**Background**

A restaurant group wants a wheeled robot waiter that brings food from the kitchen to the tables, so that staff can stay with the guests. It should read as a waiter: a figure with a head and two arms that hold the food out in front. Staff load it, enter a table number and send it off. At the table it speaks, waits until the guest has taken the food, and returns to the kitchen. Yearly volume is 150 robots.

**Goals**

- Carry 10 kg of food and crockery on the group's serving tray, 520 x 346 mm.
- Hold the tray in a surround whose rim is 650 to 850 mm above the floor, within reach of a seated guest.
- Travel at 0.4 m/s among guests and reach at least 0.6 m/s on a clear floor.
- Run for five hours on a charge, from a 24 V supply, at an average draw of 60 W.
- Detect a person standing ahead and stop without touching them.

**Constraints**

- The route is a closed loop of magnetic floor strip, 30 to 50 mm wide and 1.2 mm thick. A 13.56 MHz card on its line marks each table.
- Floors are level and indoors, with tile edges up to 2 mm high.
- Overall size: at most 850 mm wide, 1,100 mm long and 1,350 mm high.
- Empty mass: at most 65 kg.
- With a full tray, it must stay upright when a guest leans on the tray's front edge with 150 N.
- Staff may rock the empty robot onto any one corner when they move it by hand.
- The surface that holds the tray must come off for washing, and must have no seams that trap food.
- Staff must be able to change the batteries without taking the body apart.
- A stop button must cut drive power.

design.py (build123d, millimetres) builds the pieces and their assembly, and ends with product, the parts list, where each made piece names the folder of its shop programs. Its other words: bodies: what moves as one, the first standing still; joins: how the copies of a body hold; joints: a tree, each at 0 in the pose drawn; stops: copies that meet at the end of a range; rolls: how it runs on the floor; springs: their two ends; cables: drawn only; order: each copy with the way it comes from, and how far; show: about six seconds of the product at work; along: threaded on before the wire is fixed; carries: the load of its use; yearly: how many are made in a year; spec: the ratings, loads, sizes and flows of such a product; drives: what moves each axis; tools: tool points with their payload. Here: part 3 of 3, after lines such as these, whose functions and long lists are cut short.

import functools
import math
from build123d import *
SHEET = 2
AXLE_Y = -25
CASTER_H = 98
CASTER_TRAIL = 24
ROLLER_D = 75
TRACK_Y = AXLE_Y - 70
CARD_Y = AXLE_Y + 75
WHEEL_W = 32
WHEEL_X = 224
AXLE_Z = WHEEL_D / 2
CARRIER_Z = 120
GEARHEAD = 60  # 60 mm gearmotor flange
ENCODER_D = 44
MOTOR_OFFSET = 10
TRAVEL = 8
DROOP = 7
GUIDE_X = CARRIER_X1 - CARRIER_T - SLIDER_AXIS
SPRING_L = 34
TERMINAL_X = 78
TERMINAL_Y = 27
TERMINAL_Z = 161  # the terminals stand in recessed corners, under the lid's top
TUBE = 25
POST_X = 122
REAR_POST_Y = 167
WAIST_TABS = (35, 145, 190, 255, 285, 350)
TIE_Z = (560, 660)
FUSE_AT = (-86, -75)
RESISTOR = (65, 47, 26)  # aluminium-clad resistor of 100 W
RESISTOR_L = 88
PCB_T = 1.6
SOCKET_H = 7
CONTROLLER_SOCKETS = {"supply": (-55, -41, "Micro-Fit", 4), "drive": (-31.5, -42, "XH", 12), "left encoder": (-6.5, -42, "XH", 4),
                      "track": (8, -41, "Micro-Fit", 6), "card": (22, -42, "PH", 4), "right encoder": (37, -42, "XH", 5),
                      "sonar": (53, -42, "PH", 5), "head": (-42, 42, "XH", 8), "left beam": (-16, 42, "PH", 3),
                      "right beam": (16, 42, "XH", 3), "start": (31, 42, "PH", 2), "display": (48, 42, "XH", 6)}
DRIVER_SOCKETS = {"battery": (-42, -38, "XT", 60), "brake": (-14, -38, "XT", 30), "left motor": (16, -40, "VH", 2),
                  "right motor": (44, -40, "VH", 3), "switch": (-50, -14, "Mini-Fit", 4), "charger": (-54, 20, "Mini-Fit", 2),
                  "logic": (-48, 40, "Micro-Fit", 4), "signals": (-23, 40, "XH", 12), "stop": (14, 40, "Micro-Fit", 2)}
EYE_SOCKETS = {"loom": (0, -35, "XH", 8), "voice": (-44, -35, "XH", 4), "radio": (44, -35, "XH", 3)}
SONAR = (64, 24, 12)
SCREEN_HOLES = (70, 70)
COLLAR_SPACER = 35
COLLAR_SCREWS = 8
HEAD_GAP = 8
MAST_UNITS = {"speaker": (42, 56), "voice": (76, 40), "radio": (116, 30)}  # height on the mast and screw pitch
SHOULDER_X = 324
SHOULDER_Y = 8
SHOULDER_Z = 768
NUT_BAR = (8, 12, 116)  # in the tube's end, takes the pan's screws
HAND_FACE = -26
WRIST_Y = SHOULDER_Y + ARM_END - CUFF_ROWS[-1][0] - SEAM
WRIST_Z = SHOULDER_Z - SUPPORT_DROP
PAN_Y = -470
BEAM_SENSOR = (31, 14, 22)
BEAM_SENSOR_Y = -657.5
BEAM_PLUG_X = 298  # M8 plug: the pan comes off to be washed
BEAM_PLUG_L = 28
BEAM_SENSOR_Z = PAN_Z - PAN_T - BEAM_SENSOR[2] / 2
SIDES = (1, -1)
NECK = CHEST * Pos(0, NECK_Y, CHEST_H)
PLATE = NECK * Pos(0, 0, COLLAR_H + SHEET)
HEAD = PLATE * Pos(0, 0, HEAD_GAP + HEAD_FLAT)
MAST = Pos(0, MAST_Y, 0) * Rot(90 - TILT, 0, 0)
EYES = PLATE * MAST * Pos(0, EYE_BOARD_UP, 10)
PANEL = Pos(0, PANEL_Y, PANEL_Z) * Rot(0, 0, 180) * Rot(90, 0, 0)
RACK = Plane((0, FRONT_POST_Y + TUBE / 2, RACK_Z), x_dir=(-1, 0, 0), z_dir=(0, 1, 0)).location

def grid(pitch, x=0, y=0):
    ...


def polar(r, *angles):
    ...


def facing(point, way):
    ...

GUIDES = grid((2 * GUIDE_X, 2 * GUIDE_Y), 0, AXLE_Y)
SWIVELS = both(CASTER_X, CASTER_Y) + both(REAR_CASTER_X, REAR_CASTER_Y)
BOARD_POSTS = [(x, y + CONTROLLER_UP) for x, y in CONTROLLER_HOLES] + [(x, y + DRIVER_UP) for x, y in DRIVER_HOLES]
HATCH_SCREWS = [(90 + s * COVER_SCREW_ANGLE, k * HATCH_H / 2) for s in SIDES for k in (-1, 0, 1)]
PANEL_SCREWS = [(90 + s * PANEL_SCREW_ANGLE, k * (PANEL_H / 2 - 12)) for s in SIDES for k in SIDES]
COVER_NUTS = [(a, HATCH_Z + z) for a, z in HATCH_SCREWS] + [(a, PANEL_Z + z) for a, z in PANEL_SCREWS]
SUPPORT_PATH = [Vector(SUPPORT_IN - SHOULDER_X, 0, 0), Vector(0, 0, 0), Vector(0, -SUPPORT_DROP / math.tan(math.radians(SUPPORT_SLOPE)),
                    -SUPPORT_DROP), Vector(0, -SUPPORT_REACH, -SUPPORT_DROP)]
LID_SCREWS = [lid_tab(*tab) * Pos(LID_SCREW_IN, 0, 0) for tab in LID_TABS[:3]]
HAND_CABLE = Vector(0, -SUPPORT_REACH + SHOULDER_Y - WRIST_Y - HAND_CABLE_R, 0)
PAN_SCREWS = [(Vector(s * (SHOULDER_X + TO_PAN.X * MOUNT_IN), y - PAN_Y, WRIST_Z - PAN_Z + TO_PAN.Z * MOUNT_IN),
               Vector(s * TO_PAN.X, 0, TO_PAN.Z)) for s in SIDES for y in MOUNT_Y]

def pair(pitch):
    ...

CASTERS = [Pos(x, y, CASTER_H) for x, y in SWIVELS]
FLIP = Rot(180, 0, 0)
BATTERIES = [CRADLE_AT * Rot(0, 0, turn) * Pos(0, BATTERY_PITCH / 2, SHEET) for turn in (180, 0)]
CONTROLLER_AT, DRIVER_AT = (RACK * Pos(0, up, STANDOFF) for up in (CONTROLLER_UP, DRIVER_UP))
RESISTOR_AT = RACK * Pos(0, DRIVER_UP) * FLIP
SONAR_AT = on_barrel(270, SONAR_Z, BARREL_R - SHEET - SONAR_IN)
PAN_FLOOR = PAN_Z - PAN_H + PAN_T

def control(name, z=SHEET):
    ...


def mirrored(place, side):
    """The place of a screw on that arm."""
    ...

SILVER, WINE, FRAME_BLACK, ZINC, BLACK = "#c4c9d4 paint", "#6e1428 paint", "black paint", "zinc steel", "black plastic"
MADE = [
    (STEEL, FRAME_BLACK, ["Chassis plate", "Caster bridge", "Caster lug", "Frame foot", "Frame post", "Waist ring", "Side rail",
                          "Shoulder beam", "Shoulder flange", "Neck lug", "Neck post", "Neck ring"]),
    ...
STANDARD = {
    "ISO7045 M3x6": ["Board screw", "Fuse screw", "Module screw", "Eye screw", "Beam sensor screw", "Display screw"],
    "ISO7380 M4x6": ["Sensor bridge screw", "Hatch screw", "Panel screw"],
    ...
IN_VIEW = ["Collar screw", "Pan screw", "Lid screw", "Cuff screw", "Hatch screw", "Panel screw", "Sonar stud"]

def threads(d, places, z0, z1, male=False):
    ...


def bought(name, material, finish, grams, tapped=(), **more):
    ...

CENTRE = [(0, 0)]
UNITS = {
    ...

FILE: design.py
    "Beam plug": bought("cable plug M8, 3 poles", "PA6", BLACK, 6, [{"male": False, "d": 8, "pitch": 1, "from": [0, 0, 0], "to": [0, 0, 7]}]),
    "Display": bought("serial touch display 3.5 inch, 5 V 1 W", "ABS", BLACK, 95, threads(3, grid(SCREEN_HOLES), 0, 6)),
    "Stop button": bought("emergency stop button 22 mm, latching, normally closed, 24 V 3 A", "PA6", "red plastic", 45,
                          threads(22, CENTRE, 0, -16, True)),
    "Main switch": bought("rotary main switch 22 mm, 24 V 20 A", "PA6", BLACK, 50, threads(22, CENTRE, 0, -16, True)),
    "Start button": bought("push button 16 mm, 24 V 1 A", "stainless steel", "stainless steel", 15, threads(16, CENTRE, 0, -14, True)),
    "Charge socket": bought("charging socket GX16, 2 poles, 30 V 7 A", "zinc", "chrome", 14, threads(16, CENTRE, 0, -14, True)),
    "Large panel nut": bought("ring nut M22 x 1", "PA6", BLACK, 1.5, threads(22, CENTRE, 0, -5)),
    "Small panel nut": bought("ring nut M16 x 1", "brass", "chrome", 4, threads(16, CENTRE, 0, -4)),
    "Speaker": bought("boxed speaker 8 ohm 2 W", "ABS", BLACK, 30, threads(3, pair(MAST_UNITS["speaker"][1]), 0, 6)),
    "Voice module": bought("voice module with microphone and amplifier, 5 V 2 W", "ABS", BLACK, 20,
                           threads(3, pair(MAST_UNITS["voice"][1]), 0, 6)),
    "Radio": bought("remote control receiver 2.4 GHz, 5 V 0.2 W", "ABS", BLACK, 10, threads(3, pair(MAST_UNITS["radio"][1]), 0, 6)),
    "Visor bed": bought("double-sided acrylic foam tape 1.5 thick, from the roll", "foam", "grey plastic", 7),
    "Eye matrix": bought("red LED matrix 8 x 8, 60 mm", "epoxy", "#e02020 plastic", 25),
    "Grommet": bought("rubber grommet, hole 20, bore 16", "rubber", "black rubber", 1.5),
    "Collar spacer": bought("hexagon spacer M4 x 35, male and female", "steel", ZINC, 10, threads(4, CENTRE, 0, -10, True)
                            + threads(4, CENTRE, COLLAR_SPACER, COLLAR_SPACER - 10)),
    "Head nut": bought("spacer rivet nut M5, collar 8", "aluminium", "aluminium", 3, threads(5, CENTRE, 0, HEAD_GAP + 9)),
    "Pan spacer": bought("spacer 25 x 15, bore 6.6", "aluminium", "aluminium", 18),
    "Pan washer": bought("large washer ISO 7093 M6", "stainless steel", "stainless steel", 2.8),
    "Saddle": bought("saddle washer M6 x 20 for tube 25", "aluminium", "aluminium", 6),
    **{f"{side} cable tie": bought("cable tie 4.8 x 200", "PA6", BLACK, 1.2, flexible=True) for side in ("Left", "Right")},
    "Serving tray": bought("serving tray 520 x 346", "PP", "#3a2420 plastic", 400, prop=True),
    "Dish": bought("three-well dish", "melamine", "white plastic", 450, prop=True),
    "Bowl": bought("lidded soup bowl", "melamine", "white plastic", 300, prop=True),
}


def copies(name, *numbers):
    """Those copies of a piece; one number n stands for 1 to n."""
    return [f"{name}-{k}" for k in (numbers if len(numbers) > 1 else range(1, (numbers or (1,))[0] + 1))]


def share(k, **counts):
    """The copies that belong to the k-th of several like units."""
    return [f"{name.replace('_', ' ')}-{k * count + i + 1}" for name, count in counts.items() for i in range(count)]


def put(names, way=None, travel=60):
    return {"put": [names] if isinstance(names, str) else names, **({"from": [round(v, 4) for v in way], "travel": travel} if way else {})}


def steered(names, *moves):
    return {"put": names, "path": [[round(v, 3) for v in move] for move in moves]}


def group(name, *steps):
    return {"group": name, "steps": list(steps)}


def out_of(place):
    return tuple(Plane(place).z_dir)


def against(way):
    return tuple(-v for v in way)


ABOVE, BELOW, FRONT, BACK, LEANING = (0, 0, 1), (0, 0, -1), (0, -1, 0), (0, 1, 0), out_of(NECK)
HANDS = [(0, 1, "Left", "left"), (1, -1, "Right", "right")]
CORNERS = ["left", "right", "left rear", "right rear"]


def drive_steps(k, s, side):
    """The guide blocks go on their posts first; they are screwed to the carrier as they stand, and then the wheel covers the screws."""
    out, inward = (s, 0, 0), (-s, 0, 0)
    bearings = [[f"Outer ring-{2 * k + i}", f"Inner ring-{2 * k + i}"] for i in (1, 2)]
    return [put(share(k, Guide_block=2), ABOVE, 110),
            group(f"{side} drive", put(share(k, Wheel_carrier=1)),
                  put(share(k, Gearmotor=1, Motor_shaft=1), inward), put(share(k, Motor_screw=4), inward, 140),
                  put(share(k, Coupling=1), out, 90),
                  group(f"{side} bearing", put(share(k, Bearing_housing=1)),
                        group(f"{side} axle", put(share(k, Axle=1)), put(bearings[0], inward), put(share(k, Bearing_spacer=1), inward),
                              put(bearings[1], inward), put(share(k, Axle_circlip=1), inward)),
                        put(f"@{side} axle", inward, 90), put(share(k, Bore_circlip=1), inward)),
                  put(f"@{side} bearing", out, 80), put(share(k, Housing_screw=4), out), put(share(k, Set_screw=2), BELOW),
                  put(share(k, Key=1), BELOW)),
            put(f"@{side} drive", ABOVE, 160), put(share(k, Block_screw=8), out),
            put(share(k, Wheel_hub=1, Tyre=1), out), put(share(k, Wheel_washer=1), out), put(share(k, Wheel_screw=1), out)]

def arm_steps(k, s, Side, side):
    """The beam sensor's lead is threaded through the support on the bench, its small plug first."""
    out, to_pan = (s, 0, 0), tuple(PAN_SCREWS[2 * k][1])
    return [put(share(k, Shoulder_stub=1), out), put(f"{Side} arm lid-1", out), put(share(k, Stub_screw=3), out, 90),
            group(f"{side} support", put(f"{Side} arm support-1"), put(share(k, Nut_bar=1), FRONT, 130)), put(f"@{side} support", out, 340),
            put(share(k, Shoulder_pin=2), ABOVE, 160), put(share(k, Shoulder_bolt=2), ABOVE, 160),
            group(f"{side} arm", put(share(k, Arm_cheek=1)), put(f"{Side} arm top-1", against(out), 90),
                  put(share(k, Arm_bottom=1), against(out), 90)), put(f"@{side} arm", out, 100),
            *[put(f"Lid screw-{3 * k + i + 1}", out_of(mirrored(at, s)), 20) for i, at in enumerate(LID_SCREWS)],
            put(f"{Side} cuff-1", FRONT, 270), put(share(k, Cuff_screw=2), (1, 0, 0), 20), put(share(k + 2, Cuff_screw=2), (-1, 0, 0), 20),
            put(f"{Side} hand-1", FRONT, 220), put(share(k, Saddle=2), to_pan), put(share(k, Pan_spacer=2), to_pan)]


def radial(name, angles, way=1):
    return [put(f"{name}-{i + 1}", (*polar(way, a)[0], 0), 20) for i, a in enumerate(angles)]


FACE, GAZE = out_of(EYES), tuple(-Plane(HEAD).y_dir)
ORDER = [
    put("Chassis plate-1"), put(copies("Guide post", 4), ABOVE), put(copies("Guide washer", 4), BELOW, 25),
    put(copies("Guide screw", 4), BELOW, 25),
    group("floor sensors", put("Sensor bridge-1"), put(["Track sensor-1", "Card reader-1"], BELOW), put(copies("Sensor screw", 4), ABOVE)),
    put("@floor sensors", ABOVE, 160), put(copies("Sensor bridge screw", 4), ABOVE),
    *[step for k, s, _, side in HANDS for step in drive_steps(k, s, side)],
    put(copies("Wheel spring", 4), ABOVE), put(copies("Spring cap", 4), ABOVE), put(copies("Cap screw", 4), ABOVE),
    put(copies("Skid", 4), BELOW, 25), put(copies("Skid nut", 2), ABOVE), put(copies("Nose pillar", 2), ABOVE),
    group("frame", put("Waist ring-1"), put(copies("Frame post", 4), ABOVE, 220), put("Caster bridge-1", BELOW, 90),
          put(copies("Caster lug", 2), BELOW, 90), put(copies("Frame foot", 4), BELOW), put(copies("Side rail", 2), ABOVE),
          group("beam", put("Shoulder beam-1"), put(copies("Shoulder nut", 4), BELOW), put(copies("Neck lug", 2), BACK),
                *[put(share(k, Shoulder_flange=1), (s, 0, 0)) for k, s, _, _ in HANDS]),
          put("@beam", ABOVE), put("Grommet-1", BELOW),
          *[put(share(k, Caster_plate=1, Caster_fork=1, Caster_roller=1), BELOW, 110) for k in range(len(CASTERS))],
          put(copies("Caster screw", 4 * len(CASTERS)), BELOW, 110)),
    put("@frame", ABOVE, 220), put(copies("Frame screw", 4), BELOW, 25), put(copies("Bridge screw", 2), ABOVE),
    steered(["Battery cradle-1"], (0, 0, 125), (0, -60, 0), (380, 0, 0)), put(copies("Cradle screw", 4), ABOVE),
    group("boards", put("Board panel-1"), put(copies("Board standoff", len(BOARD_POSTS)), FRONT),
          put("Brake resistor-1", FRONT), put(copies("Resistor screw", 4), BACK), put(copies("Resistor nut", 4), FRONT),
          put("Fuse holder-1", BACK), put(copies("Fuse screw", 2), FRONT),
          put(["Driver board-1", "Controller board-1"], BACK), put(copies("Board screw", len(BOARD_POSTS)), BACK)),
    steered(["@boards"], (0, 40, 0), (380, 0, 0)), put(copies("Post screw", 4), BACK), put(copies("Post nut", 4), FRONT),
    {"put": copies("Left cable tie", 2) + copies("Right cable tie", 2), "in_place": "tied"},
    group("barrel", put("Barrel-1"), put("Barrel lip-1", ABOVE), *radial("Cover nut", [a for a, _ in COVER_NUTS], -1),
          put(copies("Sonar stud", 2), FRONT), put("Sonar-1", BACK), put(copies("Sonar nut", 2), BACK)),
    put("@barrel", ABOVE, 760), *radial("Barrel screw", WAIST_TABS),
    group("skirt", put("Skirt-1"), put(copies("Skirt block", 4), BELOW), put(copies("Block insert", 4), BELOW)), put("@skirt", ABOVE, 920),
    put(copies("Skirt screw", 4), BELOW, 25),
    *[step for hand in HANDS for step in arm_steps(*hand)],
    # Chest, collar and head are built on the neck ring, on the bench: the collar's screws before the ball, the ball's from below.
    group("top", put("Neck ring-1"), put(copies("Neck post", 2), BELOW),
          put("Chest-1", LEANING), put("Collar-1", LEANING), put(copies("Collar spacer", COLLAR_SCREWS), LEANING),
          group("plate", put("Collar plate-1"), put("Grommet-2", LEANING),
                group("mast", put("Eye mast-1"), put(copies("Eye standoff", 3), against(FACE)), put("Speaker-1", FACE),
                      put(["Voice module-1", "Radio-1"], against(FACE)), put(copies("Module screw", 2), against(FACE)),
                      put(copies("Module screw", 3, 4, 5, 6), FACE),
                      group("eyes", put("Eye board-1"), put(copies("Eye matrix", 2), FACE)), put("@eyes", FACE),
                      put(copies("Eye screw", 3), FACE)),
                put("@mast", LEANING), put(copies("Mast screw", 2), against(LEANING)), put(copies("Mast nut", 2), LEANING, 12)),
          put("@plate", LEANING), put(copies("Collar screw", COLLAR_SCREWS), LEANING),
          group("ball", put("Head-1"), put(copies("Head nut", 3), against(LEANING)), put("Visor bed-1", GAZE, 120), put("Visor-1", GAZE, 120)),
          steered(["@ball"], Plane(PLATE).y_dir * -48, Plane(PLATE).z_dir * 220), put(copies("Head screw", 3), against(LEANING), 90)),
    put("@top", ABOVE, 140), put(copies("Neck washer", 2), BACK, 240), put(copies("Neck screw", 2), BACK, 240),
    *[steered([name], (0, 0, 175), (0, 260, 0)) for name in copies("Battery", 2)], {"put": copies("Battery strap", 2), "in_place": "tied"},
    group("panel", put("Control panel-1"), put("Display-1", FRONT), put(copies("Display screw", 4), BACK),
          put(["Stop button-1", "Main switch-1", "Start button-1", "Charge socket-1"], BACK, 90),
          put(copies("Large panel nut", 2) + copies("Small panel nut", 2), FRONT)),
    put("@panel", BACK, 90), *radial("Panel screw", [a for a, _ in PANEL_SCREWS]), put("Hatch-1", BACK),
    *radial("Hatch screw", [a for a, _ in HATCH_SCREWS]),
    group("pan", put("Pan-1"), put(copies("Beam sensor", 2), BELOW), put(copies("Beam sensor screw", 2), ABOVE),
          put("Left trim-1", (1, 0, 0)), put("Right trim-1", (-1, 0, 0)), put("Front trim-1", FRONT)),
    put("@pan", FRONT, 300), put(copies("Beam plug", 2), BACK, 12),
    *[put(names, tuple(PAN_SCREWS[2 * k][1]), 45) for k in (0, 1) for names in (share(k, Pan_washer=2), share(k, Pan_screw=2))],
    put("Serving tray-1", ABOVE, 90), put(["Dish-1", "Bowl-1"], ABOVE, 90),
]


def joined(kind, one, *others):
    return [[other, one, kind] for other in others]


def side_joins(k, Side):
    return [
        *joined("press", f"Axle-{k + 1}", *share(k, Inner_ring=2)),
        *joined("snap", f"Bearing housing-{k + 1}", f"Bore circlip-{k + 1}"),
        *joined("snap", f"Axle-{k + 1}", f"Axle circlip-{k + 1}"),
        *joined("weld", f"{Side} arm support-1", f"Nut bar-{k + 1}"),
        *[join for pin in share(k, Shoulder_pin=2) for join in joined("press", pin, "Shoulder beam-1", f"{Side} arm support-1")],
        *joined("tie", f"Frame post-{2 * k + 1}", *copies(f"{Side} cable tie", 2)),
        *joined("weld", f"Arm cheek-{k + 1}", f"{Side} arm top-1", f"Arm bottom-{k + 1}"),
    ]


# The frame is MIG-welded; the arm boxes are TIG-welded and dressed, and the lip is stitched to the barrel from inside.
# Blocks and trims are bonded with acrylic adhesive; the visor's foam tape goes on the painted rebate.
JOINS = [
    *[join for i in range(1, 5)
      for join in joined("weld", f"Frame post-{i}", f"Frame foot-{i}", "Waist ring-1", f"Side rail-{(i + 1) // 2}")],
    *joined("weld", "Caster bridge-1", *copies("Frame post", 2, 4)),
    ["Caster lug-1", "Frame post-1", "weld"], ["Caster lug-2", "Frame post-3", "weld"],
    *joined("weld", "Shoulder beam-1", *copies("Side rail", 2), *copies("Shoulder flange", 2), *copies("Neck lug", 2),
            *copies("Shoulder nut", 4)),
    *joined("weld", "Neck ring-1", *copies("Neck post", 2)), ["Barrel lip-1", "Barrel-1", "weld"],
    *[join for k, _, Side, _ in HANDS for join in side_joins(k, Side)],
    *[join for strap in copies("Battery strap", 2) for join in joined("tie", strap, "Battery cradle-1", *copies("Battery", 2))],
    *joined("press", "Board panel-1", *copies("Board standoff", len(BOARD_POSTS))), *joined("press", "Eye mast-1", *copies("Eye standoff", 3)),
    ["Grommet-1", "Shoulder beam-1", "snap"], ["Grommet-2", "Collar plate-1", "snap"],
    *joined("solder", "Eye board-1", *copies("Eye matrix", 2)),
    *joined("press", "Barrel-1", *copies("Cover nut", len(COVER_NUTS)), *copies("Sonar stud", 2)),
    *joined("glue", "Skirt-1", *copies("Skirt block", 4)),
    *[[f"Block insert-{i}", f"Skirt block-{i}", "press"] for i in range(1, 5)],  # knurled inserts, melted in
    *joined("glue", "Visor bed-1", "Head-1", "Visor-1"),
    *joined("crimp", "Head-1", *copies("Head nut", 3)),  # the nuts are set like blind rivets
    *joined("glue", "Pan-1", "Front trim-1", "Left trim-1", "Right trim-1"),
    ["Serving tray-1", "Pan-1", "rests"], *joined("rests", "Serving tray-1", "Dish-1", "Bowl-1"),
]


def cable(d, colour, *points, first="frame"):
    """A lead through the points; its first two lie on the body named first."""
    points = [Vector(p) for p in points]
    ways = [(b - a).normalized() for a, b in zip(points, points[1:])]
    ways = [(a + b).normalized() for a, b in zip(ways[:1] + ways, ways + ways[-1:])]
    return {"d": d, "finish": f"{colour} rubber",
            "through": [[first if k < 2 else "frame", [round(v, 2) for v in p], [round(v, 3) for v in way]]
                        for k, (p, way) in enumerate(zip(points, ways))]}


def into(place, reach=20):
    """The last two points of a lead that is plugged in at that place."""
    return [(place * Pos(0, 0, z)).position for z in (reach, 0)]


def socket(frame, table, name, reach=20):
    return into(frame * Pos(*table[name][:2], PCB_T + SOCKET_H), reach)


def controller(name):
    return socket(CONTROLLER_AT, CONTROLLER_SOCKETS, name)


def driver(name, pin=0):
    return socket(DRIVER_AT * Pos(pin, 0), DRIVER_SOCKETS, name)


def terminal(k, s):
    """The first two points of a lead that is bolted to that side of the k-th battery."""
    return into(BATTERIES[k] * Pos(s * (2 * k - 1) * TERMINAL_X, TERMINAL_Y, TERMINAL_Z), 12)[::-1]


def behind(name, length):
    return into(control(name, SHEET - length) * FLIP)[::-1]


def in_head(*points):
    return [(PLATE * MAST * Pos(*p)).position for p in points]


def down_post(s, d, y):
    """A lead that is tied to the inner face of that rear post, y from its middle."""
    return [(s * (POST_X - TUBE / 2 - d / 2), REAR_POST_Y + y, z) for z in (TIE_Z[1] + 12, TIE_Z[1] + 6, TIE_Z[1], TIE_Z[0], TIE_Z[0] - 6, TIE_Z[0] - 12)]


def beam_cable(s, side):
    gap, tube, beside_bolts = SHOULDER_X + HAND_FACE - 3, WRIST_Y + HAND_CABLE.Y, SHOULDER_Y + 6.5
    bend, behind_bar, plug = SHOULDER_Y + SUPPORT_PATH[2].Y, SHOULDER_X + 5, BEAM_SENSOR_Y + BEAM_SENSOR[1] / 2 + BEAM_PLUG_L
    way = [(BEAM_PLUG_X, plug, BEAM_SENSOR_Z), (BEAM_PLUG_X, plug + 15, BEAM_SENSOR_Z), (gap, tube - 40, WRIST_Z),
           (gap, tube - 16, WRIST_Z), (gap + 5, tube - 4, WRIST_Z), (SHOULDER_X - 5, tube + 1, WRIST_Z), (behind_bar, tube + 13, WRIST_Z),
           (behind_bar, tube + 26, WRIST_Z), (behind_bar, tube + NUT_BAR[2] + 20, WRIST_Z),
           (SHOULDER_X, bend - 30, WRIST_Z), (SHOULDER_X, bend - 12, WRIST_Z), (SHOULDER_X, bend + 12, WRIST_Z + 6),
           (SHOULDER_X, -45, SHOULDER_Z - 25), (SHOULDER_X - 15, -5, SHOULDER_Z - 6), (SHOULDER_X - 50, SHOULDER_Y + 2, SHOULDER_Z),
           (220, beside_bolts, SHOULDER_Z), (190, beside_bolts, SHOULDER_Z), (45, beside_bolts, SHOULDER_Z),
           (18, SHOULDER_Y + 3, SHOULDER_Z), (3, SHOULDER_Y, SHOULDER_Z - 13), (3, SHOULDER_Y, SHOULDER_Z - 26), (8, 0, 670), (16, -26, 556)]
    return cable(3, "black", *[(s * x, y, z) for x, y, z in way], *controller(f"{side} beam"))


def from_motor(s, x, d):
    """The first points of a lead that leaves the front of that side's motor, where it is d across, and rises ahead of the cradle."""
    z = AXLE_Z + MOTOR_OFFSET
    return [(s * x, AXLE_Y - d / 2, z), (s * x, AXLE_Y - d / 2 - 15, z), (s * x, AXLE_Y - 72, z + 28), (s * x, AXLE_Y - 40, 180)]


FUSE_ENDS = [RACK * facing((FUSE_AT[0], FUSE_AT[1] + s * 31, 16), (0, s, 0)) for s in SIDES]
RESISTOR_ENDS = {s: RESISTOR_AT * facing((-s * RESISTOR_L / 2, 0, RESISTOR[2] / 2), (-s, 0, 0)) for s in SIDES}
VOICE_UP, SPEAKER_UP, RADIO_UP = (MAST_UNITS[name][0] for name in ("voice", "speaker", "radio"))
CABLES = [
    cable(4, "black", *terminal(0, -1), (-TERMINAL_X, 72, 310), (-TERMINAL_X, 164, 310), *terminal(1, -1)[::-1]),
    cable(4, "red", *terminal(0, 1), (80, 30, 330), (84, -16, 400), (86, -50, 424), *into(FUSE_ENDS[0])),
    cable(4, "red", *into(FUSE_ENDS[1])[::-1], (82, -54, 286), (64, -30, 296), *driver("battery", -3.6)),
    cable(4, "black", *terminal(1, 1), (72, 164, 310), (58, 70, 314), (42, -10, 320), *driver("battery", 3.6)),
    *[cable(3, "red", *driver("brake", -2.5 * s)[::-1], (14 + 12 * s, -34, 302), (8 + 34 * s, -56, 280), (2 + 58 * s, -92, 282),
            (76 * s, -102, 320), (76 * s, -101, 348), *into(RESISTOR_ENDS[s], 15)) for s in SIDES],
    *[cable(5, "black", *from_motor(s, 38, GEARHEAD - 1), (14 * s - 26, -12, 270), (14 * s - 30, -26, 308), *driver(f"{side} motor"),
            first=f"{side} carrier") for _, s, _, side in HANDS],
    *[cable(4, "grey", *from_motor(s, 12, ENCODER_D), (14 * s - 10, 0, 330), (21 * s - 15, -26, 430), *controller(f"{side} encoder"),
            first=f"{side} carrier") for _, s, _, side in HANDS],
    cable(4, "grey", (80, TRACK_Y, 36), (90, TRACK_Y, 38), (100, TRACK_Y + 2, 54), (88, TRACK_Y + 8, 78), (68, TRACK_Y + 16, 104),
          (54, -50, 180), (10, 8, 310), (-8, -24, 428), *controller("track")),
    cable(4, "grey", (-40, CARD_Y, 36), (-60, CARD_Y, 36), (-82, CARD_Y, 37), (-98, CARD_Y - 6, 54), (-88, CARD_Y - 22, 86),
          (-48, 4, 180), (-16, 8, 310), (-22, -24, 428), *controller("card")),
    cable(4, "grey", *into(SONAR_AT * facing((0, -SONAR[1] / 2, -SONAR[2] / 2), (0, -1, 0)), 12)[::-1], (-48, -204, 330), (-84, -130, 276),
          (-88, -70, 270), (-80, -26, 320), (-58, -26, 426), *controller("sonar")),
    cable(4, "red", *driver("logic")[::-1], (52, -28, 424), *controller("supply")),
    cable(5, "grey", *driver("signals")[::-1], (27, -28, 424), *controller("drive")),
    cable(4, "yellow", *behind("stop", 45), (-80, 160, 780), (-104, 163, 700), *down_post(-1, 4, -4), (-106, 150, 515), (-100, 70, 480),
          (-66, 6, 430), (-22, -18, 402), *driver("stop")),
    cable(6, "red", *behind("switch", 45), (78, 164, 792), (103, 168, 700), *down_post(1, 6, 2), (106, 154, 508), (102, 70, 472),
          (74, 10, 390), (54, -18, 350), *driver("switch")),
    cable(5, "black", *behind("charger", 22), (84, 190, 736), (104, 177, 694), *down_post(1, 5, 8), (106, 162, 500), (104, 70, 462),
          (80, 4, 414), (58, -20, 383), *driver("charger")),
    cable(3, "grey", *behind("start", 30), (-84, 186, 736), (-105, 176, 694), *down_post(-1, 3, 7), (-106, 158, 508), (-96, 70, 500),
          (-38, -18, 528), *controller("start")),
    cable(4, "grey", *into(PANEL * FLIP * Pos(0, 0, 16))[::-1], (-24, 184, 764), (-84, 170, 720), (-104, 169, 692), *down_post(-1, 4, 2),
          (-106, 154, 512), (-102, 70, 508), (-54, -18, 529), *controller("display")),
    *[beam_cable(s, side) for _, s, _, side in HANDS],
    cable(6, "grey", *controller("head")[::-1], (42, -20, 552), (36, 30, 660), (22, 48, 760), (8, 36, 840),
          *[(PLATE * Pos(0, 0, z)).position for z in (-30, 16)],
          *in_head((35, 42, -40), (56, 62, 0), (48, 86, 46), (18, 106, 56)), *socket(EYES, EYE_SOCKETS, "loom")),
    cable(4, "grey", *in_head((-26, VOICE_UP, -8), (-42, VOICE_UP - 2, -6), (-56, VOICE_UP - 2, 14), (-54, 82, 44), (-47, 100, 54)),
          *socket(EYES, EYE_SOCKETS, "voice")),
    cable(4, "grey", *in_head((20, RADIO_UP, -7), (40, RADIO_UP - 8, -7), (66, 96, 2), (74, 92, 32), (58, 102, 54)),
          *socket(EYES, EYE_SOCKETS, "radio")),
    cable(4, "black", *in_head((-35, SPEAKER_UP, 8), (-49, SPEAKER_UP - 2, 6), (-54, SPEAKER_UP - 7, -12), (-36, SPEAKER_UP - 11, -20),
                               (-14, VOICE_UP - 28, -9), (-14, VOICE_UP - 18, -8))),
]

PAYLOAD, MOTOR_TORQUE, MOTOR_PEAK, MOTOR_RPM = 10, 2.5, 5, 120
product = {
    "name": "Waiter robot",
    "yearly": 150,
    "pieces": {
        **{name: {"folder": name.lower().replace(" ", "_"), "material": material, "finish": finish} for material, finish, names in MADE
           for name in names},
        **{name: {"bought": size, **({"finish": "stainless steel"} if name in IN_VIEW else {})} for size, names in STANDARD.items()
           for name in names},
        **UNITS,
    },
    "bodies": {
        "frame": ["Chassis plate-1"],
        **{f"{side} carrier": share(k, Wheel_carrier=1, Guide_block=2, Block_screw=8, Gearmotor=1, Motor_screw=4, Bearing_housing=1,
                                    Housing_screw=4, Outer_ring=2, Bore_circlip=1) for k, _, _, side in HANDS},
        **{f"{side} wheel": share(k, Motor_shaft=1, Coupling=1, Set_screw=2, Inner_ring=2, Bearing_spacer=1, Axle=1, Axle_circlip=1,
                                  Key=1, Wheel_hub=1, Tyre=1, Wheel_washer=1, Wheel_screw=1) for k, _, _, side in HANDS},
        **{f"{side} {part}": share(k, **{f"Caster_{part}": 1}) for k, side in enumerate(CORNERS) for part in ("fork", "roller")},
    },
    "joins": JOINS,
    "joints": [
        # The casters set the body's height; the springs press the wheels on a level floor at 0, and stretch to follow a dip
        *[{"name": f"{side} springing", "type": "slide", "on": "frame", "moves": f"{side} carrier", "at": [s * GUIDE_X, AXLE_Y, CARRIER_Z],
           "axis": ABOVE, "range": [-DROOP, TRAVEL]} for _, s, _, side in HANDS],
        *[{"name": f"{side} wheel", "type": "hinge", "on": f"{side} carrier", "moves": f"{side} wheel",
           "at": [s * (WHEEL_X + WHEEL_W / 2), AXLE_Y, AXLE_Z], "axis": [1, 0, 0]} for _, s, _, side in HANDS],
        *[{"name": f"{side} swivel", "type": "hinge", "on": "frame", "moves": f"{side} fork", "at": [x, y, CASTER_H],
           "axis": ABOVE} for side, (x, y) in zip(CORNERS, SWIVELS)],
        *[{"name": f"{side} roller", "type": "hinge", "on": f"{side} fork", "moves": f"{side} roller",
           "at": [x, y + CASTER_TRAIL, ROLLER_D / 2], "axis": [1, 0, 0]} for side, (x, y) in zip(CORNERS, SWIVELS)],
    ],
    "stops": [{"joint": f"{side} springing", "at": at, "between": between} for k, _, _, side in HANDS
              for at, between in ((-DROOP, [f"Guide block-{2 * k + 1}", f"Guide post-{2 * k + 1}"]),
                                  (TRAVEL, [f"Wheel carrier-{k + 1}", f"Spring cap-{2 * k + 1}"]))],
    "springs": [{"copy": f"Wheel spring-{i + 1}", "from": [f"{HANDS[i // 2][3]} carrier", [x, y, CARRIER_Z]],
                 "to": ["frame", [x, y, CARRIER_Z + SPRING_L]]} for i, (x, y) in enumerate(GUIDES)],
    # The motors could reach 0.75 m/s, but the controller caps them at 0.6; it runs at 0.4 among guests, on level floors only
    "drives": [{"joint": f"{side} wheel", "by": share(k, Gearmotor=1, Motor_shaft=1), "rated": MOTOR_TORQUE, "peak": MOTOR_PEAK,
                "speed": 6 * MOTOR_RPM, "brake": False} for k, _, _, side in HANDS],
    "tools": [{"on": "Pan-1", "at": [0, PAN_Y, PAN_FLOOR], "payload_kg": PAYLOAD}],
    "rolls": {"along": FRONT, "wheels": [["left wheel", "Tyre-1"], ["right wheel", "Tyre-2"],
                                         *[[f"{side} roller", f"Caster roller-{k + 1}"] for k, side in enumerate(CORNERS)]]},
    "carries": [{"on": ["Pan-1"], "newtons": 10 * PAYLOAD}],
    # 24 V main rail, fused 15 A: two batteries in series, fuse, driver board, main switch. It carries 11 A at most.
    #   The controller measures it, and parks the robot before the batteries are flat.
    # 24 V motor rail, 10 A: through relay K1 on the driver board. One DRV8245 bridge feeds each motor by its motor cable: 2.5 A rated,
    #   and 4.9 A at most, which the bridge keeps by itself.
    #   The stop button, by the stop cable, breaks K1's coil and also turns both bridges off. The controller sees the stop and the rail,
    #   so it finds a welded contact; it closes K1 again only when the start button is pressed.
    #   Once K1 has dropped, the motors brake into the brake resistor by its two leads; there is no holding brake and no fan.
    # 24 V logic rail, fused 1.1 A: by the logic cable to the controller, and on to the track sensor by its cable.
    # 5 V rail, 1.2 A: from the LM2596 on the controller. Each encoder, the card reader, the sonar, each beam sensor, the display and
    #   the start button has its own cable and socket there. The head loom feeds the eye board, and that the radio and the voice
    #   module, which drives the speaker.
    # Charging, 29 V 4 A: from the charge socket through a diode on the driver board to the fuse and the batteries.
    "cables": CABLES,
    "order": ORDER,
    "show": [
        {"light": True, "seconds": 0.4},
        {"move": {"roll": 400}, "seconds": 1.2},
        {"move": {"roll": 460, "left springing": 2, "right springing": 2}, "seconds": 0.2, "steady": True},
        {"move": {"roll": 900, "left springing": 0, "right springing": 0}, "seconds": 1.3},
        {"move": {"roll": 900}, "seconds": 1},
        {"move": {"roll": 1100, "left swivel": 15, "right swivel": 15, "left rear swivel": -15, "right rear swivel": -15}, "seconds": 0.7},
        {"move": {"roll": 1600, "left swivel": 0, "right swivel": 0, "left rear swivel": 0, "right rear swivel": 0}, "seconds": 1.4},
    ],
    "spec": {"size": [None, None, 1200], "grams": 50000, "volts": 24, "watts": 60, "run_hours": 5},
}
